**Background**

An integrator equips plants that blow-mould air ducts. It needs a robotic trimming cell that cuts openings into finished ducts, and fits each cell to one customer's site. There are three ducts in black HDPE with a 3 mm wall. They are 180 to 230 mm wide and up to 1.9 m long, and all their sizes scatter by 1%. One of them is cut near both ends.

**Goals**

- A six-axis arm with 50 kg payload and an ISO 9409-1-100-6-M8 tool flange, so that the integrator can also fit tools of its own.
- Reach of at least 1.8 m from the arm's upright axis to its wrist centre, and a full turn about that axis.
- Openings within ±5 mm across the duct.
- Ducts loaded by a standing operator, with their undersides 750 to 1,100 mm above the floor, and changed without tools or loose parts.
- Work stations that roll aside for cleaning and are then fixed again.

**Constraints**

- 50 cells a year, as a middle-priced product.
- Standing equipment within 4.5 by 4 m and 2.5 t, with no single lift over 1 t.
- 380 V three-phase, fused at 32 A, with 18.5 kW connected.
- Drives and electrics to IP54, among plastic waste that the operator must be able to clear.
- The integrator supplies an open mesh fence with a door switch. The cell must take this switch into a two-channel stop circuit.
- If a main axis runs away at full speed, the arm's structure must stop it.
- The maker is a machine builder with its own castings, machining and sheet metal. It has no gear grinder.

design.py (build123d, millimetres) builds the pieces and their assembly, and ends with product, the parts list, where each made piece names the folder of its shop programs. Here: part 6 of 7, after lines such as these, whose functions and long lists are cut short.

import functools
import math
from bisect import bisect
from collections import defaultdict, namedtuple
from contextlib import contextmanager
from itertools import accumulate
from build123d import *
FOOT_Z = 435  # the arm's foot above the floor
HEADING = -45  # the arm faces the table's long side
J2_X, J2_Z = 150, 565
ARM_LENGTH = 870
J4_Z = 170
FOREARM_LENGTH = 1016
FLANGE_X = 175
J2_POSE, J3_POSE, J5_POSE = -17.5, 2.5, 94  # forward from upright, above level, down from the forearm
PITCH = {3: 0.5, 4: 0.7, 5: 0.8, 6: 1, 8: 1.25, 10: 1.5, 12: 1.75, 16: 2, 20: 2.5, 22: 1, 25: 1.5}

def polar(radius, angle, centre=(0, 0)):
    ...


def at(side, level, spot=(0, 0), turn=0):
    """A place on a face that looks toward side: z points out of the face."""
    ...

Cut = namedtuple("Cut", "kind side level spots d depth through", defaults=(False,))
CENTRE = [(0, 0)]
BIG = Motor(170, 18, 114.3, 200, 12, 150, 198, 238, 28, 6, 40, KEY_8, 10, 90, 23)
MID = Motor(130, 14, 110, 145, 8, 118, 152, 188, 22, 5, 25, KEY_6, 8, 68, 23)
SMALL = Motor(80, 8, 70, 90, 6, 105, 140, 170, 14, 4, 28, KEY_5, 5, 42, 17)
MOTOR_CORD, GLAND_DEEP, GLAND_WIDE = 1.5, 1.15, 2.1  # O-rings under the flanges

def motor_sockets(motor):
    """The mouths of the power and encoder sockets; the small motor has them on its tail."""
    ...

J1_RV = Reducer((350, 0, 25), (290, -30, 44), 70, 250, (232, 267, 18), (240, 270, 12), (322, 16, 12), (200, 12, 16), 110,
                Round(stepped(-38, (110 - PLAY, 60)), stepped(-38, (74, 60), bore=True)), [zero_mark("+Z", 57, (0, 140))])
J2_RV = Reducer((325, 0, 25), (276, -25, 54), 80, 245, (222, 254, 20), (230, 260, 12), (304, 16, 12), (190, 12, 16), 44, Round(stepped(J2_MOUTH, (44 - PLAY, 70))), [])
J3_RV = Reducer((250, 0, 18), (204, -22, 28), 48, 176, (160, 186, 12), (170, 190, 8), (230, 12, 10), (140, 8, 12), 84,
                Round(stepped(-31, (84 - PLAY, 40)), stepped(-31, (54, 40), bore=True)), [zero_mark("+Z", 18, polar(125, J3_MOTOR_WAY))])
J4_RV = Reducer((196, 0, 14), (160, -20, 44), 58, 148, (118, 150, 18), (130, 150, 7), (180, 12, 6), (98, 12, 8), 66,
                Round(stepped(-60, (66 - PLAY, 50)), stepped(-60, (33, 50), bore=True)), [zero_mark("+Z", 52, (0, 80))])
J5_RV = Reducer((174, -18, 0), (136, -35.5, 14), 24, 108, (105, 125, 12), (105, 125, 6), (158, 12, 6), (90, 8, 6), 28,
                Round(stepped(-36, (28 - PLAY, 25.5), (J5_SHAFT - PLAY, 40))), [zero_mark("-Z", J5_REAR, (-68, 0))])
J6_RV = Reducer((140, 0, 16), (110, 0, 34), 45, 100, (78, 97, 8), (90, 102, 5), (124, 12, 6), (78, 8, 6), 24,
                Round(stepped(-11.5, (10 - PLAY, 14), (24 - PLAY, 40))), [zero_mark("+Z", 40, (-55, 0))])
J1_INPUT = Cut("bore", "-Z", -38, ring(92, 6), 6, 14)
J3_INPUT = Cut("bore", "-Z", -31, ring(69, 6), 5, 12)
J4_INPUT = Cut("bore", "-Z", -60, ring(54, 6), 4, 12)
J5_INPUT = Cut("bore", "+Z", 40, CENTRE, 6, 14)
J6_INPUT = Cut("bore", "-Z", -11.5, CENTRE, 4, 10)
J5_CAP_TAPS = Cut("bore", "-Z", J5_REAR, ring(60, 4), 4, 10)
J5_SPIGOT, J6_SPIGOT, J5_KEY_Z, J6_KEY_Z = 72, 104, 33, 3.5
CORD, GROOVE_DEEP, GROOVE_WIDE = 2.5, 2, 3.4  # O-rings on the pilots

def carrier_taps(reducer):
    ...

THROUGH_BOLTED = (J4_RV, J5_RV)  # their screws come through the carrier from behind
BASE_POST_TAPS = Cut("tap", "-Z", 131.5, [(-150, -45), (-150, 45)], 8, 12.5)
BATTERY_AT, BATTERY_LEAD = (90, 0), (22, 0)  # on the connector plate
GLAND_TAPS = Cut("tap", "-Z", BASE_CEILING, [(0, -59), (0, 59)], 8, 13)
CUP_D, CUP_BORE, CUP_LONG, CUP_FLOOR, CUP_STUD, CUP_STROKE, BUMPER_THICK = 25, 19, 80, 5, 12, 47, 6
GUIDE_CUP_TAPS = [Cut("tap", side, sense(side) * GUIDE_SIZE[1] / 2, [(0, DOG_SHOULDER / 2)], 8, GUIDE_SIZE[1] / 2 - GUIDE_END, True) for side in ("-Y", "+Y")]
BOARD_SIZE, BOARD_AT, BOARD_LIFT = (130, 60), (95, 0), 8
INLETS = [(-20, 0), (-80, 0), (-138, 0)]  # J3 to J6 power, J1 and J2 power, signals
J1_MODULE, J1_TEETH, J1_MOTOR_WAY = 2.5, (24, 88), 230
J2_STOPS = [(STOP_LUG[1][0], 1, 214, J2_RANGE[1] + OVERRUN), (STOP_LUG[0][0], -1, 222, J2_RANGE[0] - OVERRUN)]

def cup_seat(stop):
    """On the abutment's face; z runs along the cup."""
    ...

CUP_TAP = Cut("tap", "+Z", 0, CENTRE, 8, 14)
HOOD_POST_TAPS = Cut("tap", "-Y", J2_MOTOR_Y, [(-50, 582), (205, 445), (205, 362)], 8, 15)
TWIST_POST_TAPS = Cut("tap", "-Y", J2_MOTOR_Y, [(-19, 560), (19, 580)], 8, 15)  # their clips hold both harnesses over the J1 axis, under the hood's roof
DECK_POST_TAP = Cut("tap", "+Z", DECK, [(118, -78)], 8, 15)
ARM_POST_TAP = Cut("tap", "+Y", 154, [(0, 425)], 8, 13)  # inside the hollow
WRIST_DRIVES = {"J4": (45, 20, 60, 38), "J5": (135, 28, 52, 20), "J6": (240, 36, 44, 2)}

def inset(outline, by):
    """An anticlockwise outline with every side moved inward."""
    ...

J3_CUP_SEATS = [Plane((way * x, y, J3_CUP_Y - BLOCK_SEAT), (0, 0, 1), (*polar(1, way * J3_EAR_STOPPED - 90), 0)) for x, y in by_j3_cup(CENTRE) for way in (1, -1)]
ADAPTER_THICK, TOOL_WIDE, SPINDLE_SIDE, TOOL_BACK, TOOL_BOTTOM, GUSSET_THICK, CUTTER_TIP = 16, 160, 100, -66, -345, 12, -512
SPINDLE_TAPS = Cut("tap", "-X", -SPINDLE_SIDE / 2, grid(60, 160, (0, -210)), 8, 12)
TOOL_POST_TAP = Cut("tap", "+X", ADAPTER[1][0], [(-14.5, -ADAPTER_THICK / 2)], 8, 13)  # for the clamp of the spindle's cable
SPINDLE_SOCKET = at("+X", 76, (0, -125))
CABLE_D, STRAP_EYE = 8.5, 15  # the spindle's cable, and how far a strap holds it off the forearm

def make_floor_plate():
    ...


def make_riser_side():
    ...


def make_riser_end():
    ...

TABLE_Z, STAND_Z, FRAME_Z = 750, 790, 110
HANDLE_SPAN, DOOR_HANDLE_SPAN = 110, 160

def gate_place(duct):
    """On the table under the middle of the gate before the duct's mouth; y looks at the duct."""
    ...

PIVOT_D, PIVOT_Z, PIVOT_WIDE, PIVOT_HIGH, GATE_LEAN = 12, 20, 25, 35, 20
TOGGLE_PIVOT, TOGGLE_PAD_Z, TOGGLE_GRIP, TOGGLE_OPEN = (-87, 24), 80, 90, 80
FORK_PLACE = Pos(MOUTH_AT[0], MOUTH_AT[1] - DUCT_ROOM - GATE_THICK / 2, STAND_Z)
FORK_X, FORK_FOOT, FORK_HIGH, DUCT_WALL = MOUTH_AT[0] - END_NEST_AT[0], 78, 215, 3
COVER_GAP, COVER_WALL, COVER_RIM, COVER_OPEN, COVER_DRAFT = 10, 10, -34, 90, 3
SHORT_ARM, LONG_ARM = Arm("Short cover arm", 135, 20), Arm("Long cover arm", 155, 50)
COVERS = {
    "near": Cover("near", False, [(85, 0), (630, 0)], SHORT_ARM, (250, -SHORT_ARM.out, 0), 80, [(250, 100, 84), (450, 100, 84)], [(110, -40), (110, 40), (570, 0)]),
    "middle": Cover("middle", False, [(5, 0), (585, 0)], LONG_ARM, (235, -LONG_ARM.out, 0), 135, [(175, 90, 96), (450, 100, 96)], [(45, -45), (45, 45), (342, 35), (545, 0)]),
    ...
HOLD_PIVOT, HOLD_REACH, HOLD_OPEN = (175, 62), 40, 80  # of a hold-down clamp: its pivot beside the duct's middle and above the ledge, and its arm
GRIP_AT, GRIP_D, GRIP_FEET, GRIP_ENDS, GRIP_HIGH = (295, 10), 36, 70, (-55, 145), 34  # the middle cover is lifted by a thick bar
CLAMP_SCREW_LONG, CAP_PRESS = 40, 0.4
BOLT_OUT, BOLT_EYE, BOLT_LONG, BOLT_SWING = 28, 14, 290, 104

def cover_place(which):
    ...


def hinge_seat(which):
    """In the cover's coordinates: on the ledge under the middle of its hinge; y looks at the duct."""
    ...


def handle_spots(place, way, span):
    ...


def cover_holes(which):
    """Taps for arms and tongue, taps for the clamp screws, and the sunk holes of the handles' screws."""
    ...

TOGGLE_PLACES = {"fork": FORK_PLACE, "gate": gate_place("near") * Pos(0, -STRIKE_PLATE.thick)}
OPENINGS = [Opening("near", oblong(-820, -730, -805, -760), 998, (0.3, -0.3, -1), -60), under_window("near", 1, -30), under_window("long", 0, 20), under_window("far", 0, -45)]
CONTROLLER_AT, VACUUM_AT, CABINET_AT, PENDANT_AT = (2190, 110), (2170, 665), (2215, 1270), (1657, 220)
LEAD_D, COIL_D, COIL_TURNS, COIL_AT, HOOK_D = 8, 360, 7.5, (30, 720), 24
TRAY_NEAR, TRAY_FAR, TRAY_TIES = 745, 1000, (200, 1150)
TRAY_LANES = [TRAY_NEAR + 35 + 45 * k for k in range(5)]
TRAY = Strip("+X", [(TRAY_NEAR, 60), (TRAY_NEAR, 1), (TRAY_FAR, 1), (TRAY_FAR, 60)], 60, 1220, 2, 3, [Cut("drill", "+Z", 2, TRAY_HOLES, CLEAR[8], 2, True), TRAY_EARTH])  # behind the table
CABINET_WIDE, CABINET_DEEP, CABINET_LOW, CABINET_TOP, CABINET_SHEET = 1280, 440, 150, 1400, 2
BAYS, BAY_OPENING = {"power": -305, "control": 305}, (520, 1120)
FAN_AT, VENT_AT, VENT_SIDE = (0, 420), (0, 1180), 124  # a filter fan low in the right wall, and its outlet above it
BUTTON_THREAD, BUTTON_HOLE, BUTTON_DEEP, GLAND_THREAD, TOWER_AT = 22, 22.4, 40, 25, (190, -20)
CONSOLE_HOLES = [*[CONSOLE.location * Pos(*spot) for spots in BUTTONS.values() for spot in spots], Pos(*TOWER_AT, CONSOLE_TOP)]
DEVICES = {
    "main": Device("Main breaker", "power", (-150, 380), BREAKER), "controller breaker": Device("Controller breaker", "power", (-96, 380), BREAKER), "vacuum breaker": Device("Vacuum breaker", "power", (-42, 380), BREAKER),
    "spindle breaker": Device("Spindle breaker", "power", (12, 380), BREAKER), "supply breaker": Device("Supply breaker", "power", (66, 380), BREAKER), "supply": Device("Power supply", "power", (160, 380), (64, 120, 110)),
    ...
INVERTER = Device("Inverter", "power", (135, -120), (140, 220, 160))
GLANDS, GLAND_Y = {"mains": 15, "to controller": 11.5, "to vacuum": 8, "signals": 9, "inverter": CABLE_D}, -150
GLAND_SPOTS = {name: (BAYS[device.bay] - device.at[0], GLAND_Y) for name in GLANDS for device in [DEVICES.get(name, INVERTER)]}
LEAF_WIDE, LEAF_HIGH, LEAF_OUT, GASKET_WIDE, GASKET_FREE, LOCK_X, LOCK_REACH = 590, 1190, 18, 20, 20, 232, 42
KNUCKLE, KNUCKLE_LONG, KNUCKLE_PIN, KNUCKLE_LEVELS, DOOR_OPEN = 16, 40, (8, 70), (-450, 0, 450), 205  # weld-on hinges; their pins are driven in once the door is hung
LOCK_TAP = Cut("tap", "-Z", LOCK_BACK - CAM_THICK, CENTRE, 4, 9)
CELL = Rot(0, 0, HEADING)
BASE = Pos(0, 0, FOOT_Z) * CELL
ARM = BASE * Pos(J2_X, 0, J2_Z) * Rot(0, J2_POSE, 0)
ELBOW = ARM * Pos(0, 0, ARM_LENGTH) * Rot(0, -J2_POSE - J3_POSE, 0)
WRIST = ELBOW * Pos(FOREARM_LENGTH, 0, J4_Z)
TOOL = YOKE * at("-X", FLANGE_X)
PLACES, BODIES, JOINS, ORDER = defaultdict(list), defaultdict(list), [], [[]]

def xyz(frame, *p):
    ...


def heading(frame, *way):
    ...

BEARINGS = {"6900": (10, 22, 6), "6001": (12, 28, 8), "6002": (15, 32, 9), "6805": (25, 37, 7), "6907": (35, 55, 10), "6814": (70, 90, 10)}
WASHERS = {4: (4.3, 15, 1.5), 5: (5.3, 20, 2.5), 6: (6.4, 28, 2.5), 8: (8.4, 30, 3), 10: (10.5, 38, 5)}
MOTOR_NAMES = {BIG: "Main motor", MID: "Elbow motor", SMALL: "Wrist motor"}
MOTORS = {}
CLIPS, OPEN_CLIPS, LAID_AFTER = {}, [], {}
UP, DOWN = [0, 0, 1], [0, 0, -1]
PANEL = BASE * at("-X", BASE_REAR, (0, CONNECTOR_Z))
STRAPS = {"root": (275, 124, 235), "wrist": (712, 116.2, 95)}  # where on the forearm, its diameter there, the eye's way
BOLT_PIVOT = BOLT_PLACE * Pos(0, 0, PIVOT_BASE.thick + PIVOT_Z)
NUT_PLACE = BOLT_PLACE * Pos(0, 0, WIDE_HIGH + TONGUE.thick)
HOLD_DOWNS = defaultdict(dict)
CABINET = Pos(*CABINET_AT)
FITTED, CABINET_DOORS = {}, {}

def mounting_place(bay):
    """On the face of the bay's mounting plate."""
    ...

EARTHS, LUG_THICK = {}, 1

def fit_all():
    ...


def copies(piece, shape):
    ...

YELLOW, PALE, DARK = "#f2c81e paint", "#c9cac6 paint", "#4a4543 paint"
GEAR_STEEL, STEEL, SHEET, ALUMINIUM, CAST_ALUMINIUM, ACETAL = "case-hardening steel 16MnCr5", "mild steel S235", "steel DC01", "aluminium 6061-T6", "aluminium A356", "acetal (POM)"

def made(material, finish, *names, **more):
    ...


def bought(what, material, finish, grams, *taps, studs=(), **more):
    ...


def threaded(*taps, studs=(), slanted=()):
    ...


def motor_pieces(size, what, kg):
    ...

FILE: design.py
def reducer_pieces(axis, size, what, kg, *input_taps):
    return {f"{axis} reducer case": bought(what, "alloy steel", "blackened steel", 350 * kg), f"{axis} main bearing": bought(what, "bearing steel", "ground steel", 40 * kg),
            f"{axis} output seal": bought(what, "rubber NBR", "black rubber", 3 * kg),
            f"{axis} reducer carrier": bought(what, "alloy steel", "grey steel", 520 * kg, *[J5_CAP_TAPS] * (size is J5_RV), *[carrier_taps(size)] * (size not in THROUGH_BOLTED)), f"{axis} reducer input": bought(what, "alloy steel", "bright steel", (75 if size.shaft.inside else 25) * kg, *input_taps)}


def piece_list():
    spindle, vacuum, pendant = "air-cooled milling spindle motor 380 V 3.5 kW 18000 rpm, with ER32 collet, nut and 8 mm cutter", "industrial drum vacuum 380 V 3 kW, 100 l", "teach pendant with emergency stop and enabling switch"
    controller = "robot controller 380 V 12 kVA with 20 A breaker, six-axis amplifier, heat exchanger, emergency stop, stop circuit, and safety-rated zones and axis limits"
    toggle, hold_down = "over-centre toggle clamp, self-locking, 2500 N", "over-centre hold-down toggle clamp, self-locking, 900 N"
    lock = "quarter-turn cabinet lock M22 with wing knob and detents"
    castor = "swivel castor, top plate 77 x 67, 75 x 25 polyurethane, 200 kg"
    return {
        **made("cast iron", "#6b6c6e paint", "Base", **threaded(BASE_POST_TAPS, GLAND_TAPS)), **made("ductile iron", YELLOW, "Turret", **threaded(HOOD_POST_TAPS, TWIST_POST_TAPS, DECK_POST_TAP, slanted=[(cup_seat(stop), CUP_TAP) for stop in J2_STOPS])), **made("ductile iron", YELLOW, "Lower arm", **threaded(ARM_POST_TAP)),
        **made(CAST_ALUMINIUM, YELLOW, "Elbow housing", "Elbow box", "Elbow lid", "Forearm", "Wrist housing", "Yoke"), **made(ALUMINIUM, YELLOW, "Wrist neck", "Cheek cover"),
        **made(SHEET, YELLOW, "Hood wall", "Hood roof", "Arm cover", "Arm cap", "Back plate"), **made(STEEL, "zinc steel", "Connector plate", "Loop bar", "Link bar", "Gate hook", "Strike plate"),
        **made("free-cutting steel 11SMnPb30", "zinc steel", "Hood post", "Deck post", "Cable post", "Elbow post", **threaded(studs=[(8, -2.5, -12)])),
        **made(STEEL, "zinc steel", "Crush cup", "J3 crush cup", **threaded(studs=[(8, -2.5, -CUP_STUD)])), **made("steel C45", "blackened steel", "Dog guide", **threaded(*GUIDE_CUP_TAPS)),
        **made("steel C45", "blackened steel", "J3 stop block", **threaded(slanted=[(seat, CUP_TAP) for seat in J3_CUP_SEATS])),
        **made(GEAR_STEEL, "bright steel", "J1 pinion", "J1 centre gear", "J3 pinion", "J3 centre gear", "J4 pinion", "J5 pinion", "J6 pinion", "J4 wheel", "J5 wheel", "J6 wheel", "Cheek gear", "Idler", "Idler pin",
               "J5 mitre pinion", "J5 mitre gear", "J6 mitre pinion", "J6 mitre gear", "Mitre shaft"),
        **made("hardened shaft steel", "ground steel", "Centre shaft"), **made("alloy steel 42CrMo4", "bright steel", "Spline sleeve", "Shaft end"),
        **made("structural steel S355", "bright steel", "J1 pipe", "J3 pipe", "Drive tube", "Tube rear end", "Tube front end", "Steady bush", "Bearing spacer", "Pinion spacer"), **made("phosphor bronze", "bronze", "Thrust bush"),
        **made("steel C45", "blackened steel", "Trunnion", "Lay sleeve", "Tool flange", "Centring ring", "Fork peg"), **made("alloy steel 42CrMo4", "blackened steel", "Stop dog"),
        **made(ALUMINIUM, "aluminium", "Motor plate", "J5 cap", "Spindle plate", "Gusset", "Near nest", "End nest", "Fork", "Gate leg", "Gate head bar", "Gate cross bar", "Wide gate", "Pillar", "Far pillar",
               "Pivot block", "Pivot base", SHORT_ARM.name, LONG_ARM.name, "Cover tongue"),
        **{name: piece for which in COVERS for name, piece in made(CAST_ALUMINIUM, DARK if which == "far" else "aluminium", f"{which.capitalize()} cover", **threaded(cover_holes(which)[1])).items()},
        **made(ALUMINIUM, "aluminium", "Adapter plate", **threaded(TOOL_POST_TAP)),
        **made("FR4", "green", "Junction board"), **made(ACETAL, "black plastic", "Middle nest", "Long nest", "Far nest", "End block", "Nest cheek", "Locating pin", "J1 bell mouth", "J3 bell mouth", "J1 sleeve"),
        **made(ACETAL, "white plastic", "Setting pin", folder="locating_pin"),
        **made(STEEL, DARK, "Floor plate", "Riser top", "Riser side", "Riser end"), **made(STEEL, "#77797b paint", "Table top", "Stand top", "Anchor bracket"),
        **made(STEEL, PALE, "Corner rail", "End rail", "Long rail", "Far rail", "Cross rail", "Table post", "Stand leg", "Stand rail", "Stand side rail", "Foot plate", "Anchor pad"),
        **made(SHEET, PALE, "Corner panel", "End panel", "Back panel", "Far panel", "Door", "Cable tray"),
        **motor_pieces(BIG, "AC servo motor 400 V 4.5 kW, 25 N m and 15.5 A at standstill, 4200 rpm at most, with 24 V spring brake and safety-rated absolute encoder", 24),
        **motor_pieces(MID, "AC servo motor 400 V 3 kW, 12 N m and 7.5 A at standstill, 4000 rpm at most, with 24 V spring brake and safety-rated absolute encoder", 12),
        **motor_pieces(SMALL, "AC servo motor 400 V 1 kW, 3.2 N m and 2.2 A at standstill, 4000 rpm at most, with 24 V spring brake and safety-rated absolute encoder", 4),
        **reducer_pieces("J1", J1_RV, "hollow cycloidal reducer 260, 35 to 1, 2550 N m", 48, J1_INPUT), **reducer_pieces("J2", J2_RV, "two-stage cycloidal reducer 320, 171 to 1, 3140 N m", 44),
        **reducer_pieces("J3", J3_RV, "hollow cycloidal reducer 140, 37 to 1, 1370 N m", 18, J3_INPUT), **reducer_pieces("J4", J4_RV, "hollow cycloidal reducer 42, 27 to 1, 410 N m, tilting moment 1800 N m", 12, J4_INPUT),
        **reducer_pieces("J5", J5_RV, "cycloidal reducer 25, 45 to 1, 245 N m", 7, J5_INPUT), **reducer_pieces("J6", J6_RV, "cycloidal reducer 15, 45 to 1, 150 N m", 4, J6_INPUT),
        **{f"J{k} O ring": bought(f"O-ring {size.body[0] - 2 * GROOVE_DEEP} x {CORD}, NBR 70", "rubber NBR", "black rubber", 4) for k, size in enumerate((J1_RV, J2_RV, J3_RV, J4_RV, J5_RV), 1)},
        **{f"{name} O ring": bought(f"O-ring {round(pilot)} x {MOTOR_CORD}, NBR 70", "rubber NBR", "black rubber", 1) for pilot, name in [(J6_SPIGOT, "J6"), *[(size.pilot, name) for size, name in MOTOR_NAMES.items()]]},
        "Battery box": bought("battery box with lid and leads, 4.5 V from three D cells", "ABS", "black plastic", 510),
        "Spindle housing": bought(spindle, "aluminium", "aluminium", 3400, SPINDLE_TAPS), "Spindle stator": bought(spindle, "steel", "copper", 2900), "Spindle terminal box": bought(spindle, "aluminium", "black paint", 150),
        "Spindle fan cover": bought(spindle, "PA6", "black plastic", 90), "Spindle nose": bought(spindle, "steel", "bright steel", 800), "Spindle front bearing": bought(spindle, "bearing steel", "ground steel", 300),
        "Spindle rear bearing": bought(spindle, "bearing steel", "ground steel", 80), "Spindle shaft": bought(spindle, "steel", "ground steel", 3600), "Collet": bought(spindle, "spring steel", "ground steel", 150),
        "Collet nut": bought(spindle, "steel", "blackened steel", 140), "Cutter": bought(spindle, "high-speed steel", "bright steel", 27),
        **{name: {"bought": "ISO4762 " + name.split()[1], "finish": "blackened steel" if "M5x" in name else "zinc steel"} for name in PLACES if name.startswith("Screw M")},
        **{f"Washer M{d}": bought(f"shaft end washer {size[0]} x {size[1]} x {size[2]}", "steel", "zinc steel", round(0.006 * size[1] ** 2 * size[2])) for d, size in WASHERS.items()},
        **{name: bought("parallel key DIN 6885 A " + name[4:], "steel C45", "bright steel", round(0.0072 * math.prod(map(int, name[4:].split("x"))), 1)) for name in PLACES if name.startswith("Key ")},
        **{f"Bearing {size} {part} ring": bought(f"ball bearing {size}-2RS C3, {d} x {outside} x {wide}", "bearing steel", "ground steel", round((outside ** 2 - d ** 2) * wide / 670, 1)) for size, (d, outside, wide) in BEARINGS.items() for part in ("inner", "ball", "outer")},
        **{f"Circlip {d}": bought(f"shaft circlip DIN 471 {d}", "spring steel", "blackened steel", round(d * d / 270, 1), flexible=True) for d in (12, 15, 24, 35)},
        "Bore circlip 28": bought("bore circlip DIN 472 28 x 1.2, groove 29.4 x 1.3", "spring steel", "blackened steel", 1.8, flexible=True),
        "Spring pin 4x16": bought("slotted spring pin ISO 8752 4 x 16, heavy duty, 11.24 kN", "spring steel", "blackened steel", 0.9),
        "Needle bearing HK1210": bought("drawn cup needle bearing HK1210", "bearing steel", "bright steel", 5),
        "Needle bearing HK1214": bought("drawn cup needle bearing HK1214-2RS, 12 x 16 x 14, greased for life", "bearing steel", "bright steel", 8),
        "Thrust washer": bought("thrust washer 12 x 24 x 1.5, bronze with PTFE", "bronze", "bronze", 4), "Hard washer M6": bought("washer ISO 7089 6, 300 HV", "steel", "zinc steel", 1),
        "Plain washer M8": bought("washer ISO 7089 8, 200 HV", "steel", "zinc steel", 1.8),
        **{f"Seal {size}": bought(f"rotary shaft seal {size.replace('x', ' x ')}, type A, nbr", "rubber", "black rubber", 40) for size in ("70x90x10", "50x72x8")},
        **{f"P clip {d}": bought(f"P-clip {d} mm, rubber-lined steel, M6", "zinc steel", "black rubber", 15) for d in (CABLE_D, 20)},
        "Base gland": bought("split cable gland plate 100, two EPDM ways of 20, IP65", "PA6", "black plastic", 110),
        "Hole plug": bought("sealing plug 6.5 x 7", "LDPE", "#f2c81e plastic", 0.2),
        **{f"Cable strap {name}": bought(f"rubber-lined band clip {round(size[1])}" + " with cable saddle" * (name == "wrist"), "rubber", "black rubber" if name == "root" else "#d8b646 plastic", 70) for name, size in STRAPS.items()},  # a steel band with a screw lock lies in the rubber
        **{name: {"bought": {"Nut": "ISO4032 ", "Dowel": "ISO2338 "}[name.split()[0]] + name.split()[1]} for name in PLACES if name.startswith(("Nut ", "Dowel "))}, "Plug M6": {"bought": "ISO4026 M6x6"},
        **{name: bought("shim ring DIN 988 " + name[5:], "steel", "bright steel", 1) for name in PLACES if name.startswith("Shim ")}, "Countersunk screw M6x20": {"bought": "ISO10642 M6x20"},
        "Plug M16": bought("headless screw plug M16 x 7", "steel", "blackened steel", 9, studs=[(16, 0, -7)]), "Grease nipple": bought("grease nipple DIN 71412 A M6", "steel", "zinc steel", 3, studs=[(6, 0, -5.5)]),
        "Edge trim": bought("rubber U edge trim 5 x 7.5 for 2 mm sheet, 240 long", "rubber EPDM", "black rubber", 9),
        "Bumper": bought("push-in urethane bumper 25 x 6, stem 19, 95 Shore A", "polyurethane rubber", "black rubber", 6),
        "J3 bumper": bought("push-in urethane bumper 16 x 6, stem 12, 95 Shore A", "polyurethane rubber", "black rubber", 2.5),
        "Round foot pin": bought("locating pin DIN 6321 B 20 x 25, hardened", "tool steel", "ground steel", 75), "Flattened foot pin": bought("locating pin DIN 6321 C 20 x 25, flattened, hardened", "tool steel", "ground steel", 60),
        "Toggle clamp base": bought(toggle, "steel", "zinc steel", 150), "Toggle clamp lever": bought(toggle, "steel", "zinc steel", 180),
        "Hold-down clamp base": bought(hold_down, "steel", "zinc steel", 120), "Hold-down clamp lever": bought(hold_down, "steel", "zinc steel", 95),
        "Clamp screw": bought("knurled thumb screw DIN 653 M8 x 40", "stainless steel", "stainless steel", 44, studs=[(8, 0, CLAMP_SCREW_LONG)]), "Clamp cap": bought("push-on neoprene cap 20 x 10 for M8", "rubber CR", "black rubber", 3),
        "Swing bolt": bought("swing bolt DIN 444 M12 x 290", "steel", "zinc steel", 290, studs=[(12, BOLT_LONG - 49, BOLT_LONG)]), "Handle nut": bought("T-handle nut M12 x 104", "stainless steel", "stainless steel", 135, Cut("tap", "+Z", 24, CENTRE, 12, 24)),
        "Board standoff": bought("hexagon standoff M3 x 8, male and female", "brass", "brass", 2, Cut("tap", "+Z", BOARD_LIFT, CENTRE, 3, 6), studs=[(3, 0, -4)]),
        "Inlet": bought("flanged circular connector size 40, 630 V, with inserts of 24 x 25 A, 12 x 46 A or 18 x 25 A", "aluminium", "black paint", 130),
        "Bow handle": bought("bow handle 110 x 12, M6", "stainless steel", "stainless steel", 150, Cut("tap", "-Z", 0, handle_spots((0, 0), 0, HANDLE_SPAN), 6, 12)),
        "Door handle": bought("bow handle 160 x 12, M6", "stainless steel", "black paint", 195, Cut("tap", "-Z", 0, handle_spots((0, 0), 0, DOOR_HANDLE_SPAN), 6, 12)),
        "Grip bar": bought("tubular grip 200 x 36 on two feet, M6", "aluminium", "aluminium", 260, Cut("tap", "-Z", 0, handle_spots((0, 0), 0, GRIP_FEET), 6, 12)),
        **{f"{hand} door {half} leaf": bought(f"weld-on hinge 14 x 60, {hand.lower()} hand", STEEL, PALE, grams) for hand in ("Left", "Right") for half, grams in (("pin", 55), ("socket", 42))},
        "Door magnet": bought("self-adhesive magnetic catch 50 x 36, 40 N", "ABS", "black plastic", 45),
        "Castor fork": bought(castor, "zinc steel", "zinc steel", 350), "Castor wheel": bought(castor, "PA6", "#6e3a36 plastic", 110),
        "Levelling foot": bought("steel levelling foot M16 x 100, base 80", "zinc steel", "zinc steel", 480, studs=[(16, 35, 135)]),
        **{f"{which} duct": bought(f"blow-moulded air duct, {which.lower()} workpiece", "HDPE", "#2b2b30 plastic", grams, prop=True) for which, grams in (("Near", 2900), ("Middle", 2900), ("Far", 2100))},
        "Controller": bought(controller, "steel", "#34373b paint", 140000), "Controller stop button": bought(controller, "PA6", "#d2301e plastic", 60),
        "Pendant": bought(pendant, "ABS", "#8f9294 plastic", 1100), "Pendant screen": bought(pendant, "glass", "black plastic", 150), "Pendant grip": bought(pendant, "TPE", "black plastic", 70), "Pendant knob": bought(pendant, "PA6", "black plastic", 8),
        "Pendant stop button": bought(pendant, "PA6", "#d2301e plastic", 30), "Enabling switch": bought(pendant, "PA6", "#f2c81e plastic", 20),
        "Vacuum trolley": bought(vacuum, "steel", "#2c3550 paint", 24000), "Vacuum drum": bought(vacuum, "stainless steel", "stainless steel", 23000),
        "Vacuum wand": bought(vacuum, "stainless steel", "stainless steel", 2300), "Vacuum filter": bought(vacuum, "polyester", "white plastic", 1200),
        "Vacuum head": bought(vacuum, "PP", "#33384a plastic", 16000), "Vacuum hose": bought(vacuum, "PVC", "#b5aca6 plastic", 1400),
        **made(SHEET, "white paint", "Cabinet wall", "Cabinet frame", "Cabinet floor", "Cabinet roof", "Cabinet skid", "Cabinet door", "Console", "Console end"), **made(STEEL, "white paint", "Plate bearer"),
        **made("galvanised steel DX51D", "zinc steel", "Power plate", "Control plate"), **made("foam", "black rubber", "Door gasket"),
        "Hinge foot": bought("frame half of a weld-on hinge 16 x 80", STEEL, "white paint", 70), "Hinge socket": bought("door half of a weld-on hinge 16 x 80", STEEL, "white paint", 62),
        "Hinge pin": bought("knurled hinge pin 8 x 70", STEEL, "zinc steel", 31),
        "Lock barrel": bought(lock, "zinc alloy", "chrome", 50, studs=[(BUTTON_THREAD, 0, -LEAF_OUT)]), "Lock knob": bought(lock, "zinc alloy", "chrome", 35, LOCK_TAP),
        "Lock cam": bought("ramped cam 42 x 4 with 8 square, for a quarter-turn lock", "steel", "zinc steel", 35), "Lock washer": bought("washer ISO 7093 4", "steel", "zinc steel", 1),
        **{f"Panel nut M{d}": bought(f"panel nut M{d} x {PITCH[d]}", "PA6", "black plastic", 3, Cut("tap", "+Z", 5, CENTRE, d, 5)) for d in (BUTTON_THREAD, GLAND_THREAD)},
        **{f"Cable gland {d}": bought(f"cable gland M25 x 1.5 for a cable of {d}, IP68", "PA6", "grey plastic", 14, studs=[(GLAND_THREAD, 0, -10)]) for d in GLANDS.values()},
        **{name: bought(what, "PA6", finish, 30, studs=[(BUTTON_THREAD, 0, -BUTTON_DEEP)]) for name, what, finish in (
            ("Grey button", "push button 22 mm, 24 V, one contact", "grey plastic"), ("Green button", "push button 22 mm, green, 24 V, one contact", "#1fa672 plastic"), ("Stop button", "emergency stop button 22 mm, two break contacts", "#d2301e plastic"))},
        "Signal tower": bought("LED signal tower 24 V 3 W, three tiers", "PC", "white plastic", 220, studs=[(BUTTON_THREAD, 0, -14)]),
        "Filter fan": bought("clip-in filter fan 24 V 5 W, 55 m3/h, IP54", "ABS", "white plastic", 420), "Outlet filter": bought("clip-in outlet filter 124, IP54", "ABS", "white plastic", 130),
        "Top-hat rail": bought("top-hat rail EN 60715 35 x 7.5 x 440", "steel", "zinc steel", 150), "Busbar": bought("insulated comb busbar, three-phase, 63 A, 15 pins, for the breakers' clamps", "PA6", "white plastic", 130),
        **{f"{name} breaker": bought(f"{what}, three-pole, 400 V, with rail clip", "PA6", "white plastic", 380) for name, what in (
            ("Main", "lockable main circuit breaker C32"), ("Controller", "circuit breaker D20"), ("Vacuum", "motor circuit breaker 6.3 A"), ("Spindle", "circuit breaker C16"), ("Supply", "circuit breaker C2"))},
        "Power supply": bought("power supply 400 V to 24 V 5 A, class II, with rail clip", "PC", "grey plastic", 650), "Contactor": bought("contactor 400 V 18 A, 24 V coil, with rail clip", "PA6", "grey plastic", 380),
        "Terminal block": bought("terminal block, five ways of 6 mm2, 41 A, one earthed on its rail clip", "PA6", "grey plastic", 110), "Signal block": bought("terminal block, twelve ways of 2.5 mm2, with rail clip", "PA6", "grey plastic", 90),
        "PLC": bought("compact PLC 24 V, 24 inputs and 16 outputs, with rail clip", "PC", "grey plastic", 600), "Safety relay": bought("two-channel safety relay 24 V, with rail clip", "PA6", "#f2c81e plastic", 250),
        "Inverter": bought("spindle inverter 380 V 4 kW, 9 A, 0 to 600 Hz, with fan and safe torque off", "aluminium", "#34373b paint", 2600),
    }


def hinge(name, on, place, span=None, moves=None, **more):
    """A joint about the place's z axis; a shaft's body has its joint's name."""
    return {"name": name, "type": "hinge", "on": on, "moves": moves or name, "at": xyz(place), "axis": heading(place), **({"range": list(span)} if span else {}), **more}


def in_series(place, *bodies):
    return [hinge(name, on, place) for on, name in zip(bodies, bodies[1:])]


def fixture_joints():
    """Each cover opens after what holds it shut."""
    shut_by = {"near cover": ({"gate clamp": TOGGLE_OPEN, "gate": GATE_LEAN}, ["Gate hook-1", "Cover tongue-1"]), "middle cover": ({"handle nut": 360, "swing bolt": BOLT_SWING}, ["Handle nut-1", "Cover tongue-2"])}
    for k, (name, piece, place) in enumerate((("fork", "Fork-1", FORK_PLACE), ("gate", "Strike plate-1", gate_place("near"))), 1):
        lever = f"Toggle clamp lever-{k}"
        yield hinge(f"{name} clamp", "cell", TOGGLE_PLACES[name] * at("+X", 0, TOGGLE_PIVOT), (0, TOGGLE_OPEN), holds_by=[f"Toggle clamp base-{k}", lever])
        yield hinge(name, "cell", place * at("+X", 0, (0, PIVOT_Z)), (0, GATE_LEAN), after={f"{name} clamp": TOGGLE_OPEN}, holds_by=[lever, piece])
    yield hinge("swing bolt", "cell", BOLT_PIVOT * at("+X", 0), (0, BOLT_SWING), after={"handle nut": 360}, holds_by=["Handle nut-1", "Cover tongue-2"])
    yield {**hinge("handle nut", "swing bolt", NUT_PLACE, (0, 360)), "type": "screw", "pitch": PITCH[12]}
    for which in COVERS:
        name = f"{which} cover"
        for clamp, (seat, parts) in HOLD_DOWNS[name].items():
            yield hinge(clamp, "cell", seat * at("+X", 0, (0, HOLD_PIVOT[1])), (0, HOLD_OPEN), holds_by=parts)
            shut_by[name] = dict.fromkeys(HOLD_DOWNS[name], HOLD_OPEN), [parts[1], f"{name.capitalize()}-1"]
        yield hinge(name, "cell", cover_place(which) * hinge_seat(which) * at("+X", 0, (0, PIVOT_Z)), (0, COVER_OPEN), after=shut_by[name][0], holds_by=shut_by[name][1])


def cabinet_joints():
    for bay, (pivot, lock, parts, cam) in CABINET_DOORS.items():
        yield hinge(f"{bay} door", "cell", pivot * at("-Y", 0), (0, DOOR_OPEN), after={f"{bay} lock": 90}, holds_by=[cam, "Cabinet frame-1"])
        yield hinge(f"{bay} lock", f"{bay} door", lock, (0, 90), holds_by=parts)


def couple(follows, drive, ratio, *between, **more):
    return {"follows": follows, "drive": drive, "ratio": ratio, "between": list(between), **more}


def drive(axis, rated, peak, speed, **more):
    return {"joint": axis, "by": list(MOTORS[axis][2:4]), "rated": rated, "peak": peak, "speed": speed, "brake": True, **more}


CUT_DEEP, CUT_LIFT, CUT_INSET = 8, 200, 6


def aim(opening, spot, lift=0):
    """J1 to J6 that put the cutter through the duct's wall at the spot, or hold it lift above."""
    way = Vector(opening.way).normalized()
    wrist = Vector(*spot, opening.top - DUCT_WALL / 2) - way * (FLANGE_X - CUTTER_TIP - CUT_DEEP + lift)
    out, up = math.hypot(wrist.X, wrist.Y) - J2_X, wrist.Z - FOOT_Z - J2_Z
    span, fore, rise = math.hypot(out, up), math.hypot(FOREARM_LENGTH, J4_Z), math.atan2(up, out)
    corner = lambda near, far: math.acos((near ** 2 + span ** 2 - far ** 2) / (2 * near * span))
    swing, lean, pitch = map(math.degrees, (math.atan2(wrist.Y, wrist.X), math.pi / 2 - rise - corner(ARM_LENGTH, fore), rise - corner(fore, ARM_LENGTH) - math.atan2(J4_Z, FOREARM_LENGTH)))
    x, y, z = way.rotate(Axis.Z, -swing).rotate(Axis.Y, pitch)
    angles = swing - HEADING, lean - J2_POSE, pitch - J3_POSE + lean - J2_POSE, math.degrees(math.atan2(y, -z)), math.degrees(math.acos(x)) - J5_POSE, opening.roll
    return [round(angle, 2) for angle in angles]


def cycle():
    """Seconds and J1 to J6 of each move: the cutter plunges in the middle of each opening, runs round it, and lifts; at the end the wrist turns it level, for the operator to look at."""
    for opening in OPENINGS:
        corners = inset(opening.outline, CUT_INSET)
        middle = [sum(values) / len(corners) for values in zip(*corners)]
        yield 0.7, aim(opening, middle, CUT_LIFT)
        yield from ((0.2, aim(opening, spot)) for spot in (middle, *corners, corners[0]))
        yield 0.2, aim(opening, middle, CUT_LIFT)
    yield 0.8, [0, 0, 0, -90, -20, 150]
    yield 0.6, [0] * 6


# ---------------------------------------------------------------- wiring
# The cell cabinet takes 380 V three-phase, 28 A, and feeds the controller (18 A) and the vacuum (6 A).
# Rails; the arm's come from the controller (12 kVA) through the inlets on the base:
#   motors, 400 V from the six-axis amplifier: J1 and J2 15.5 A each, at peak 39 A for J1 and 32 A for J2, by its current limit (Inlet-2, harness Swivel); J3 7.5 A, 19 A at peak, and J4 to J6 2.2 A each (Inlet-1, harness Arm)
#   brakes, 24 V, 0.9 A at most each, from the amplifier's brake outputs, in the motors' plugs; their PTFE wires are rated 600 V, like the phases beside them
#   encoders, 5 V 0.9 A in all and one twisted data pair each (Inlet-3, harness Signals), shared out by the junction board; the farthest gets 4.8 V
#   back-up, 4.7 V from the encoders' supply, and 3.9 V from the battery box only while that is off; the controller reads the cells on CELL_SENSE, and warns under 3.7 V.
#     Each encoder keeps its count down to 2.8 V, and takes 10 mA while its shaft is turned without power, and 0.1 mA at rest
#   spindle, 380 V 8 A from the inverter in the cell cabinet (harness Spindle); its fan sits on its shaft
# The encoder cables' screens run on through the junction board, whose standoffs earth them on the base.
# The stop buttons on cell cabinet, controller and pendant lie in series in the controller's two stop channels, the cabinet's at its external stop input (harnesses Console stop, Stop circuit and Pendant).
#   With them lies the guard door's switch (harness Guard), or in teaching the pendant's enabling switch. Each opens the amplifier's contactors and lets the brakes fall in.
#   The controller's two stop outputs open with them and drop the safety relay (harness Stop channels), which opens the spindle's contactor and takes the inverter's torque off (harnesses Spindle coil and Torque off).
MOTOR_WIRES = {BIG: ("4 mm2", 15.5), MID: ("1.5 mm2", 7.5), SMALL: ("0.75 mm2", 2.2)}
INLET_CONTACTS = {1: {"amps": 25, "mm2": 2.5}, 2: {"amps": 46, "mm2": 6}, 3: {"amps": 25, "mm2": 2.5}}


def encoder_cores(axis):
    return [("+5V", "red", 0.15), ("GND", "black", 0.15), ("VBAT", "yellow", 0.01), ("SCREEN", "grey", 0), (f"{axis}_DP", "white", 0.02), (f"{axis}_DN", "blue", 0.02)]


SIGNAL_NETS = ["+5V", "GND", *[f"J{k}_{line}" for k in range(1, 7) for line in ("DP", "DN")], "SCREEN", "GND", "CELL_SENSE", "GND"]
BOARD_PLUGS = {"J1": ("J1", "J2"), "J2": ("J3", "J4", "J5", "J6")}


def signal_cores(supply=""):
    """The cores between controller and junction board; supply: the size of those that carry the 5 V, if they are heavier."""
    others = {"+5V": ("red" + supply, 0.9), "GND": ("black" + supply, 0.3), "SCREEN": ("grey", 0)}
    return [[net, str(pin), str(pin), *others.get(net, ("white" if pin % 2 else "blue", 0.02))] for pin, net in enumerate(SIGNAL_NETS, 1)]


def inlet_end(k, pins):
    return {"on": "Connector plate-1", "drawn": f"Inlet-{k}", "by": f"M40 {pins}", **INLET_CONTACTS[k], "at": xyz(PANEL, *INLETS[k - 1], -6), "out": heading(PANEL, 0, 0, -1), "fitted_in_place": True}


def motor_harness(name, plug, inlet, exits, holds, runs):
    """Power and brake wires from an inlet, and an encoder cable from the junction board, to each motor."""
    axes = BOARD_PLUGS[plug]
    ends, wires, cables = {"inlet": inlet_end(inlet, 6 * len(axes)), "board": {"board": "Junction board-1", "ref": plug}}, [], []
    for k, axis in enumerate(axes):
        size, place, stator, _, encoder = MOTORS[axis]
        for end, socket, on, by in zip(("power", "encoder"), motor_sockets(size), (encoder if size is SMALL else stator, encoder), (f"M{size.power} 6", "M12 8")):
            ends[f"{axis} {end}"] = {"on": on, "by": by, "at": xyz(place * socket), "out": heading(place * socket), "keyed": f"cut to length and marked {axis}"}
        section, amps = MOTOR_WIRES[size]
        leads = [*[(f"{axis}_{phase}", f"{section} flex 600 V {colour}", amps) for phase, colour in zip("UVW", ("brown", "black", "grey"))], ("PE", f"{section} flex 600 V green-yellow", 0),
                 (f"{axis}_BRAKE", "AWG20 flex PTFE red", 0.9), ("BRAKE_0V", "AWG20 flex PTFE blue", 0.9)]
        wires += [[net, f"inlet.{6 * k + pin}", f"{axis} power.{pin}", *rest] for pin, (net, *rest) in enumerate(leads, 1)]
        cables.append({"kind": "3x2x0.25 screened twisted-pair robot cable", "d": 4.8, "from": "board", "to": f"{axis} encoder", "cores": [[net, str(6 * k + pin), str(pin), *rest] for pin, (net, *rest) in enumerate(encoder_cores(axis), 1)]})
    for end, way in exits.items():
        ends[end]["exit"] = way
    return {"name": name, "after": LAID_AFTER[name], "ends": ends, "holds": holds, "runs": runs, "wires": wires, "cables": cables}


def led(first, start, points, last, end, lugs=0):
    """A run that is cut to the length of its way, less what its lugs take."""
    way = [start, *points, end]
    return [first, round(1.005 * sum(map(math.dist, way, way[1:])) - lugs, -1), *points, last]


def tray_ties(k, d):
    return {name: {"tie": "Cable tray-1", "at": [x, TRAY_LANES[k], TRAY.thick + d / 2 + 0.2], "along": [1, 0, 0]} for name, x in zip(("tray in", "tray out"), TRAY_TIES)}


def through_tray(ties, first, start, before, beyond, last, end):
    """The runs of a cable that is tied down at both ends of the tray on the floor."""
    return [led(first, start, before, "tray in", ties["tray in"]["at"]), ["tray in", TRAY_TIES[1] - TRAY_TIES[0] + 1, "tray out"], led("tray out", ties["tray out"]["at"], beyond, last, end)]


def via(frame, *points):
    return [xyz(frame, *p) for p in points]


def floor_cable(k, name, kind, d, pins, **load):
    """From an inlet on the base, round the back of the riser, to the controller."""
    y, lane, gland = INLETS[k - 1][0], 45 * k, [CONTROLLER_AT[0] - 330, CONTROLLER_AT[1] + 60 + 45 * k, 130]
    way = via(CELL, (-460 - lane, y, 490), (-540 - lane, y + 10, 350), (-555 - lane, y + 90, 150), (-550 - lane, 260, 50), (-520 - lane, 500, 44))
    ties = tray_ties(k, d)
    return {"name": name, "ends": {"arm": {"on": f"Inlet-{k}", "by": f"M40 {pins}", **INLET_CONTACTS[k], "at": xyz(PANEL, y, 0, 30), "out": heading(PANEL), "keyed": "by its insert"},
                                   "controller": {"on": "Controller-1", "by": "lead", "at": gland, "out": [-1, 0, 0]}},
            "holds": ties,
            "runs": through_tray(ties, "arm", xyz(PANEL, y, 0, 120), way, [[1300, 745 + lane, 20], [1500, 490 + lane, 70], [1700, gland[1] + 35, 120]], "controller", gland),
            "cables": [{"kind": kind, "d": d, "from": "controller", "to": "arm", **load}]}


def lead(on, spot, out):
    return {"on": on, "by": "lead", "at": spot, "out": out}


def link(name, kind, d, amps, source, points, load):
    return {"name": name, "ends": {"source": source, "load": load}, "runs": [led("source", source["at"], points, "load", load["at"])], "cables": [{"kind": kind, "d": d, "from": "source", "to": "load", "amps": amps}]}


def terminals(name, side, aside=0, pitch=10):
    """A row of screw terminals on the top (side 1), bottom (-1) or front (0) of a device in the cabinet."""
    unit = DEVICES.get(name, INVERTER)
    (_, high, deep), place = unit.size, mounting_place(unit.bay) * Pos(*unit.at)
    spot, out = ((aside, side * high / 2, 70 if unit is INVERTER else 28), (0, side, 0)) if side else ((aside, -0.18 * high, deep), (0, 0, 1))
    return {"on": FITTED[name], "by": "ferrule", "at": xyz(place, *spot), "out": heading(place, *out), "row": heading(place, 1, 0, 0), "pitch": pitch}


def off(end, by):
    """The point straight out from an end."""
    return [round(p + by * q, 3) for p, q in zip(end["at"], end["out"])]


def feed(name, kind, block, cores, points, other, pitch=10):
    """A cable from a terminal block, down through its gland, and along the points to the unit that it feeds."""
    inside, gland = terminals(block, -1, pitch=pitch), CLIPS[f"{block} gland"]
    return {"name": name, "ends": {"block": inside, "unit": other}, "holds": {"gland": gland},
            "runs": [led("block", inside["at"], [], "gland", gland["at"]), led("gland", gland["at"], [[*gland["at"][:2], 95], *points], "unit", other["at"])],
            "cables": [{"kind": kind, "d": GLANDS[block], "from": "block", "to": "unit", "cores": [[net, str(pin), str(pin), *rest] for pin, (net, *rest) in enumerate(cores, 1)]}]}


def phases(name, amps, earth=True):
    return [*[(f"{name}_L{k}", colour, amps) for k, colour in enumerate(("brown", "black", "grey"), 1)], *[("PE", "green-yellow", 0)] * earth]


def channels(name):
    """Out to a break contact and back, twice."""
    return [f"{name}_{channel}{way}" for channel in "AB" for way in ("", "_BACK")]


HANDSHAKE_NETS, STOP_NETS, CONSOLE_NETS = ["CYCLE_START", "ARM_HOME", "SPINDLE_ON", "0V"], channels("STOP"), channels("CONSOLE")
SIGNAL_WAYS, SIGNAL_PITCH = HANDSHAKE_NETS + STOP_NETS + CONSOLE_NETS, 5.2


def signal_ways(nets):
    """The upper terminals of these nets' ways on the signal block."""
    middle = SIGNAL_WAYS.index(nets[0]) + (len(nets) - len(SIGNAL_WAYS)) / 2
    return terminals("signals", 1, middle * SIGNAL_PITCH, SIGNAL_PITCH)


def cabinet_links():
    """The mains enter the cell cabinet from behind; it feeds controller and vacuum from under its floor"""
    controller, head = Pos(*CONTROLLER_AT), Pos(*VACUUM_AT, 1365) * Rot(0, 0, 105)
    side = lambda y, z: lead("Controller-1", xyz(controller, -330, y, z), [-1, 0, 0])
    under = lambda block, *steps: via(CABINET * Pos(*GLAND_SPOTS[block]), *steps)
    fence_input, to_door = lead("Controller-1", xyz(controller, 360, 200, 130), [1, 0, 0]), {"by": "open", "at": xyz(controller, 700, 200, 3), "out": [-1, 0, 0]}
    pendant = CELL * Pos(*PENDANT_AT, TABLE_Z)
    coil = [(-340 - (LEAD_D + 2) * k / 12, *polar(COIL_D / 2, 30 * k - 90, COIL_AT)) for k in range(round(12 * COIL_TURNS) + 1)]
    to_pendant = [*via(controller, (-190, -385, 770), (-300, -350, 680), (-345, -220, 580), (-340, -80, 542), *coil, (-425, -140, 800), (-380, -255, 760), (-250, -440, 730), (-170, -520, 765)), *via(CELL, (1785, 1040, TABLE_Z + 5), (1780, 900, TABLE_Z + 5), (1735, 650, TABLE_Z + 5))]
    return [
        feed("Mains", "4x6 mains cable", "mains", phases("MAINS", 28), under("mains", (0, 35, 40), (0, 120, 14)), {"by": "open", "at": under("mains", (0, 400, 8))[0], "out": [0, -1, 0]}),
        feed("Controller feed", "4x4 mains cable", "to controller", phases("CONTROLLER", 18), [*under("to controller", (-20, -40, 55), (-110, -150, 60)), *via(controller, (-390, 680, 130), (-440, 400, 270), (-410, 250, 320))], side(220, 330)),
        feed("Stop circuit", "12x0.5 control cable", "signals", [(net, "white", 0.1) for net in SIGNAL_WAYS], [*under("signals", (-20, -25, 65), (-240, -230, 70)), *via(controller, (-300, 570, 95), (-390, 330, 290), (-400, 170, 410))], side(140, 420), SIGNAL_PITCH),
        {"name": "Guard", "ends": {"controller": fence_input, "door": to_door}, "runs": [led("controller", fence_input["at"], via(controller, (420, 200, 100), (450, 200, 30), (520, 200, 4)), "door", to_door["at"])],
         "cables": [{"kind": "4x0.5 control cable", "d": 5.7, "from": "controller", "to": "door", "cores": [[net, str(pin), str(pin), "white", 0.1] for pin, net in enumerate(channels("GUARD"), 1)]}]},
        feed("Vacuum feed", "4x1.5 mains cable", "to vacuum", phases("VACUUM", 6), [*under("to vacuum", (0, -55, 50), (0, -135, 110)), *via(head, (335, 120, -900), (320, 0, -200), (320, 0, 0))], lead("Vacuum head-1", xyz(head, 254, 0, 0), heading(head, 1, 0, 0))),
        link("Pendant", "12x0.25 screened cable", LEAD_D, 1, {"on": "Controller-1", "by": "M23 12", "at": xyz(controller, -150, -290, 790), "out": [0, -1, 0]}, to_pendant, lead("Pendant-1", xyz(pendant, 55, 175, 25), heading(pendant, 0, 1, 0))),
    ]

def cabinet_wiring():
    """Inside the cell cabinet, each bundle is bent by hand from one row of terminals to the next, and tied"""
    def bundle(name, a, b, size, cores, *points):
        return {"name": name, "after": LAID_AFTER["Cabinet"], "ends": {"a": a, "b": b}, "runs": [{"via": led("a", a["at"], [off(a, 40), *points, off(b, 40)], "b", b["at"], 16), "cover": "ties", "dressed": True}],
                "wires": [[net, f"a.{pin}", f"b.{pin}", f"{size} mm2 flex 600 V {colour}", amps] for pin, (net, colour, amps) in enumerate(cores, 1)]}

    power, control = (mounting_place(bay) for bay in BAYS)
    three = lambda name, a, b, size, amps: bundle(name, terminals(a[0], *a[1:]), terminals(b[0], *b[1:]), size, phases(name.upper().replace(" ", "_"), amps, False))
    signal = lambda *nets: [(net, "blue", 0.3) for net in nets]
    volts = [("+24V", "red", 2), ("0V", "blue", 2)]
    fan = {"on": FITTED["Filter fan"], "by": "ferrule", "at": xyz(CABINET, CABINET_WIDE / 2 - 60, FAN_AT[0], FAN_AT[1] + 57), "out": [-1, 0, 0], "row": [0, 1, 0], "pitch": 6}
    tower = {"on": FITTED["tower"], "by": "ferrule", "at": xyz(CABINET * CONSOLE_HOLES[-1], 0, 0, -14), "out": DOWN, "row": [1, 0, 0], "pitch": 4}
    tail = lambda name, place: {"on": name, "by": "ferrule", "at": xyz(place, 0, 0, -BUTTON_DEEP), "out": heading(place, 0, 0, -1), "row": [1, 0, 0], "pitch": 4}
    *buttons, stop = [tail(*pair) for pair in FITTED["buttons"]]
    # The buttons' wires run in one bundle along the console, with a breakout behind each button.
    buttons.sort(key=lambda end: (-end["at"][0], end["at"][2]))
    inputs, forks = terminals("PLC", 1, -45, 5), [xyz(CABINET, end["at"][0] - CABINET_AT[0] + 20 - 40 * (k and end["at"][0] == buttons[k - 1]["at"][0]), -45, 1450) for k, end in enumerate(buttons[:-1])]
    branch = lambda k, fork: {"via": led(f"fork {fork}", forks[fork], [off(buttons[k], 25)], f"button {k + 1}", buttons[k]["at"], 8), "dressed": True}
    console = {"name": "Console", "after": LAID_AFTER["Cabinet"], "ends": {"PLC": inputs, **{f"button {k}": end for k, end in enumerate(buttons, 1)}}, "holds": {f"fork {k}": {"at": spot, "along": [-1, 0, 0]} for k, spot in enumerate(forks)},
               "runs": [{"via": led("PLC", inputs["at"], [off(inputs, 60), *via(CABINET, (440, -100, 1340), (480, -55, 1420))], "fork 0", forks[0], 8), "cover": "ties", "dressed": True},
                        *[{"via": [f"fork {k}", round(math.dist(a, b)) + 1, f"fork {k + 1}"], "cover": "ties", "dressed": True} for k, (a, b) in enumerate(zip(forks, forks[1:]))], *[branch(k, min(k, len(forks) - 1)) for k in range(len(buttons))]],
               "wires": [wire for k in range(1, len(buttons) + 1) for wire in ([f"BUTTON_{k}", f"PLC.{k + 1}", f"button {k}.2", "AWG22 blue", 0.01], ["+24V", f"button {k - 1}.1" if k > 1 else "PLC.1", f"button {k}.1", "AWG22 red", 0.1])]}
    return [
        three("Incomer", ("mains", 1), ("main", -1), 6, 28), three("Controller way", ("controller breaker", -1), ("to controller", 1), 4, 18),
        three("Vacuum way", ("vacuum breaker", -1), ("vacuum contactor", 1), 1.5, 6), three("Vacuum switched", ("vacuum contactor", -1), ("to vacuum", 1, -8), 1.5, 6),
        three("Spindle way", ("spindle breaker", -1), ("spindle contactor", 1), 2.5, 10), three("Spindle switched", ("spindle contactor", -1), ("inverter", 1, -30), 2.5, 10),
        bundle("Supply way", terminals("supply breaker", -1), terminals("supply", -1), 1.5, phases("SUPPLY", 0.4, False), xyz(power, 110, 255, 28)),
        bundle("Inverter earth", terminals("to vacuum", 1, 20), terminals("inverter", -1, -58), 4, [("PE", "green-yellow", 0)]),
        bundle("Control supply", terminals("supply", 1), terminals("relay", 1, 12, 5), 1.5, volts, *via(power, (100, 495, 45), (-150, 495, 45)), xyz(control, 220, 490, 45)),
        bundle("PLC supply", terminals("relay", 1, -15, 5), terminals("PLC", 1, 85, 5), 1.5, volts),
        bundle("Stop channels", terminals("relay", -1, 0, 7), signal_ways(STOP_NETS), 0.75, signal(*STOP_NETS)),
        bundle("Handshake", terminals("PLC", -1, 80, 5), signal_ways(HANDSHAKE_NETS), 0.75, signal(*HANDSHAKE_NETS)),
        bundle("Spindle coil", terminals("relay", 0, 10, 5), terminals("spindle contactor", 0), 0.75, signal("SPINDLE_COIL", "0V"), *via(power, (-380, 300, 175), (-30, 170, 175))),
        bundle("Torque off", terminals("relay", 0, -11, 5), terminals("inverter", 0, 40, 5), 0.75, signal("STO_A", "STO_B", "0V"), *via(control, (139, 250, 160)), *via(power, (-400, 20, 150), (0, -220, 200), (140, -200, 215))),
        bundle("Vacuum coil", terminals("PLC", 0, 70, 5), terminals("vacuum contactor", 0), 0.75, signal("VACUUM_COIL", "0V"), *via(power, (-480, 240, 135), (-100, 135, 135))),
        bundle("Inverter control", terminals("PLC", 0, 20, 5), terminals("inverter", 0, 0, 5), 0.75, signal("RUN", "SPEED", "READY", "0V"), *via(power, (-500, 120, 190), (50, -140, 215))),
        bundle("Fan", terminals("PLC", -1, -80, 5), fan, 0.75, signal("FAN", "0V"), *via(control, (-120, 0, 40), (-180, -260, 150))),
        bundle("Tower", terminals("PLC", 1, 40, 5), tower, 0.5, signal("RED", "AMBER", "GREEN", "0V"), *via(CABINET, (260, -80, 1320), (200, 5, 1420), (190, 0, 1500))),
        bundle("Console stop", signal_ways(CONSOLE_NETS), stop, 0.5, signal(*CONSOLE_NETS), *via(control, (195, -260, 28), (195, 420, 28)), *via(CABINET, (130, -30, 1290), (150, 20, 1440))), console]


def earth_leads():
    """From the controller's earth bar to the arm's base, on to the riser, and from its floor plate to table, stand and tray; and from the mains' earth terminal to the cell cabinet's shell"""
    ties, bar, wire = tray_ties(0, 5), lead("Controller-1", [CONTROLLER_AT[0] - 330, CONTROLLER_AT[1] + 60, 130], [-1, 0, 0]), "6 mm2 flex 600 V green-yellow"
    dressed = lambda *runs: [{"via": run, "dressed": True} for run in runs]
    ends = {**EARTHS, "mains": terminals("mains", 1, 20)}

    def bond(name, first, points, last):
        a, b = ends[first], ends[last]
        return {"name": name, "ends": {"a": a, "b": b}, "runs": dressed(led("a", a["at"], points, "b", b["at"], 20)), "wires": [["PE", "a.1", "b.1", wire]]}

    base = EARTHS["base"]
    before = [*via(CELL, (-204, 300, 466), (-206, 362, 442), (-215, 370, 60), (-250, 390, 34), (-492, 538, 34)), [38, TRAY_LANES[0] - 5, 8], [110, TRAY_LANES[0], 5]]
    beyond = [[1240, TRAY_LANES[0], 5], [1300, 735, 4], [1500, 480, 4], [1720, 190, 4], [1790, bar["at"][1], 120]]
    return [{"name": "Arm earth", "ends": {"base": base, "bar": bar}, "holds": ties, "runs": dressed(*through_tray(ties, "base", base["at"], before, beyond, "bar", bar["at"])), "wires": [["PE", "bar.1", "base.1", wire]]},
            bond("Riser earth", "base foot", via(CELL, (130, 305, 462), (112, 322, 446)), "riser top"),
            bond("Table earth", "floor at table", via(CELL, (590, -330, 34), (620, -330, 65), (620, -330, 705), (650, -330, 735)), "table"),
            bond("Stand earth", "floor at stand", [[-410, -382, 34], [-450, -420, 70], [-465, -510, 200], [-510, -530, 260], [-545, -530, 720], [-548, -530, 755], [-565, -530, 775]], "stand"),
            bond("Tray earth", "floor at tray", [[165, 645, 34], [200, 700, 34], [180, 739, 36]], "tray"),
            {**bond("Cabinet earth", "mains", via(CABINET, (-175, -162, 455), (-175, -105, 455), (-175, -105, 175), (-175, -80, 156)), "cabinet"), "after": LAID_AFTER["Cabinet"]}]


def harnesses():
    clips = lambda *names: {name: CLIPS[name] for name in names}
    braid = lambda *run: {"via": list(run), "cover": "braid"}
    sheath = lambda *run: {"via": list(run), "cover": "sleeve"}  # a closed second insulation, wherever the bundle moves or can be touched
    # Both harnesses run straight up the J1 axis, from the gland under the pipe to clips under the hood's roof, so that all of that length shares the twist and none of it is bent.
    rise = lambda side, y: sheath(f"base {side}", 190, *via(BASE, (-55, y, 26)), f"gland {side}")
    swivel = motor_harness("Swivel", "J1", 2, {"J1 power": DOWN, "J2 power": heading(BASE, 0, -1, 0), "J1 encoder": heading(BASE, *polar(1, J1_MOTOR_WAY + 180), 0)}, clips("base right", "gland right", "twist right", "deck"), [
        braid("inlet", 165, "base right"), ["board", 175, "base right"], rise("right", -17), sheath("gland right", 507, "twist right"),
        sheath("twist right", 420, *via(BASE, (8, -52, 632), (24, -92, 585), (28, -90, 490), (40, -60, 410)), "deck"),
        braid("deck", 190, "J1 power"), ["deck", 305, *via(BASE, (140, -100, 392), (90, -130, 420), (35, -125, 460), (15, -122, 515)), "J1 encoder"], ["deck", 90, "J2 power"], ["deck", 130, "J2 encoder"]])
    fork = {"at": xyz(ELBOW, -215, -85, 60), "along": heading(ELBOW, -1, 0, -0.4)}
    tails = {"J3": (115, 125), "J4": (220, 195), "J5": (160, 155), "J6": (100, 68)}
    # The wires lie loose and greased in the sleeve, so that they share the twist from clip to clip. The elbow's clip is closed with J3 in the middle of its travel.
    arm = motor_harness("Arm", "J2", 1, {f"{axis} {end}": heading(ELBOW, 0, 0, -1) for axis in WRIST_DRIVES for end in ("power", "encoder")}, {**clips("base left", "gland left", "twist left", "loop", "arm", "hollow", "elbow"), "fork": fork}, [
        braid("inlet", 165, "base left"), ["board", 175, "base left"], rise("left", 17), sheath("gland left", 485, "twist left"),
        sheath("twist left", 635, *via(BASE, (-48, 12, 615), (-96, 13, 567), (-96, 15, 470), (-75, 25, 405), (-35, 55, 384), (-18, 100, 380), (-28, 200, 368)), "loop"),
        sheath("loop", 640, *via(BASE, (0, 390, 400), (140, 400, 520)), *via(ARM, (0, 325, 110)), "arm"),
        sheath("arm", 225, *via(ARM, (0, 280, 320)), "hollow"),
        sheath("hollow", 865, *via(ARM, (0, 170, 700), (0, 195, 815), (0, 140, 870), (0, 30, 870)), *via(ELBOW, (-5, -45, 15), (-50, -80, 68)), "elbow"),
        ["elbow", 85, "fork"], *[run for axis, (power, signal) in tails.items() for run in (braid("fork", power, f"{axis} power"), ["fork", signal, f"{axis} encoder"])]])
    signals = {"name": "Signals", "after": "Screw M3x6-4", "ends": {"inlet": inlet_end(3, len(SIGNAL_NETS)), "board": {"board": "Junction board-1", "ref": "J3"}},
               "runs": [["inlet", 335, *via(PANEL, (-110, 25, -72), (20, 30, -96)), "board"]],
               "cables": [{"kind": "9x2x0.5 screened twisted-pair cable", "d": 9.5, "from": "inlet", "to": "board", "cores": signal_cores()}]}
    battery = {"name": "Battery", "after": "Screw M3x6-4", "ends": {"cells": {"on": "Battery box-1", "by": "lead", "at": xyz(PANEL, *BATTERY_LEAD, -3), "out": heading(PANEL, 0, 0, -1)}, "board": {"board": "Junction board-1", "ref": "J4"}},
               "runs": [["cells", 65, "board"]], "wires": [["CELLS", "cells.1", "board.1", "AWG24 red", 0.06], ["GND", "cells.2", "board.2", "AWG24 black", 0.06]]}
    # The spindle's cable is clamped at both sides of each wrist axis, and has a service loop for each one's whole range: a long one behind the tool that winds round the flange (J6),
    # a bow behind the wrist (J5), and an open turn along the forearm (J4). From the elbow it hangs to the floor plate, where its slack lies (J1 to J3).
    socket, gland = TOOL * SPINDLE_SOCKET, CLIPS["inverter gland"]["at"]
    loops = {
        ("tool", "yoke"): via(TOOL, (142, 4, 35), (183, 28, 66), (236, 62, 35), (283, 92, -50), (358, 138, -100), (436, 184, -50), (446, 190, 50), (380, 150, 118), (275, 95, 124), (178, 45, 110), (120, 12, 115), (95, 0, 145)),
        ("yoke", "wrist"): via(WRIST, (-10, 96, 32), (-40, 140, 40), (-80, 215, -10), (-155, 245, -45), (-210, 170, -25), (-215, 70, 30), (-262, 5, 66)),
        ("wrist", "box front"): via(ELBOW, (675, -16, 250), (635, -85, 250), (595, -195, 260), (530, -300, 270), (440, -355, 275), (320, -320, 270), (185, -220, 250), (55, -135, 232)),
        ("box rear", "floor"): [*via(ELBOW, (-146, -135, 122), (-140, -175, 40), (-120, -196, -80)), [-345, 90, 1300], [-450, 130, 850], *via(CELL, (-450, -370, 420), (-390, -480, 160), (-240, -490, 50), (-90, -450, 37), (-40, -350, 37), (-130, -270, 37), (-280, -255, 37), (-400, -300, 37), (-490, -390, 37), (-600, -410, 37), (-672, -300, 37), (-675, -190, 38))],
    }
    ties = tray_ties(4, CABLE_D)
    spindle = {"name": "Spindle", "after": LAID_AFTER["Spindle"], "ends": {"spindle": {"on": "Spindle terminal box-1", "by": "M23 6", "at": xyz(socket), "out": heading(socket), "exit": heading(TOOL), "fitted_in_place": True},
                                           "inverter": terminals("inverter", -1)},
               "holds": {**clips("tool", "yoke", "wrist", "box front", "box rear", "floor", "inverter gland"), **ties},
               "runs": [["spindle", 107, "tool"], ["box front", 98, "box rear"], *[led(a, CLIPS[a]["at"], points, b, CLIPS[b]["at"]) for (a, b), points in loops.items()],
                        *through_tray(ties, "floor", CLIPS["floor"]["at"], via(CELL, (-690, 80, 37), (-735, 300, 37), (-715, 540, 37)), [[1260, TRAY_LANES[4] + 5, 14], [1620, 1030, 35], [gland[0] - 40, gland[1] - 40, 50], [*gland[:2], 100]], "inverter gland", gland),
                        led("inverter gland", gland, [], "inverter", terminals("inverter", -1)["at"])],
               "cables": [{"kind": "4x1.5 screened robot cable", "d": CABLE_D, "from": "inverter", "to": "spindle",
                           "cores": [*[[f"SPINDLE_{phase}", str(pin), str(pin), colour, 8] for pin, (phase, colour) in enumerate(zip("UVW", ("brown", "black", "grey")), 1)], ["PE", "4", "4", "green-yellow", 0]]}]}
    return [swivel, arm, signals, battery, spindle, floor_cable(1, "Arm supply", "24x1.5 motor cable", 21, 24, amps=MOTOR_WIRES[MID][1]), floor_cable(2, "Swivel supply", "12x4 motor cable", 19, 12, amps=MOTOR_WIRES[BIG][1]),
            floor_cable(3, "Encoder link", "18x0.5 screened twisted-pair cable", 12.5, len(SIGNAL_NETS), cores=signal_cores(" 1.5 mm2")), *cabinet_links(), *cabinet_wiring(), *earth_leads()]


if __name__ == "__main__":
    fit_all()
    assembly = Compound(children=[
        *copies("Floor plate", make_floor_plate()),  # Floor plate
        *copies("Riser end", make_riser_end()),  # Riser end
        *copies("Riser side", make_riser_side()),  # Riser side
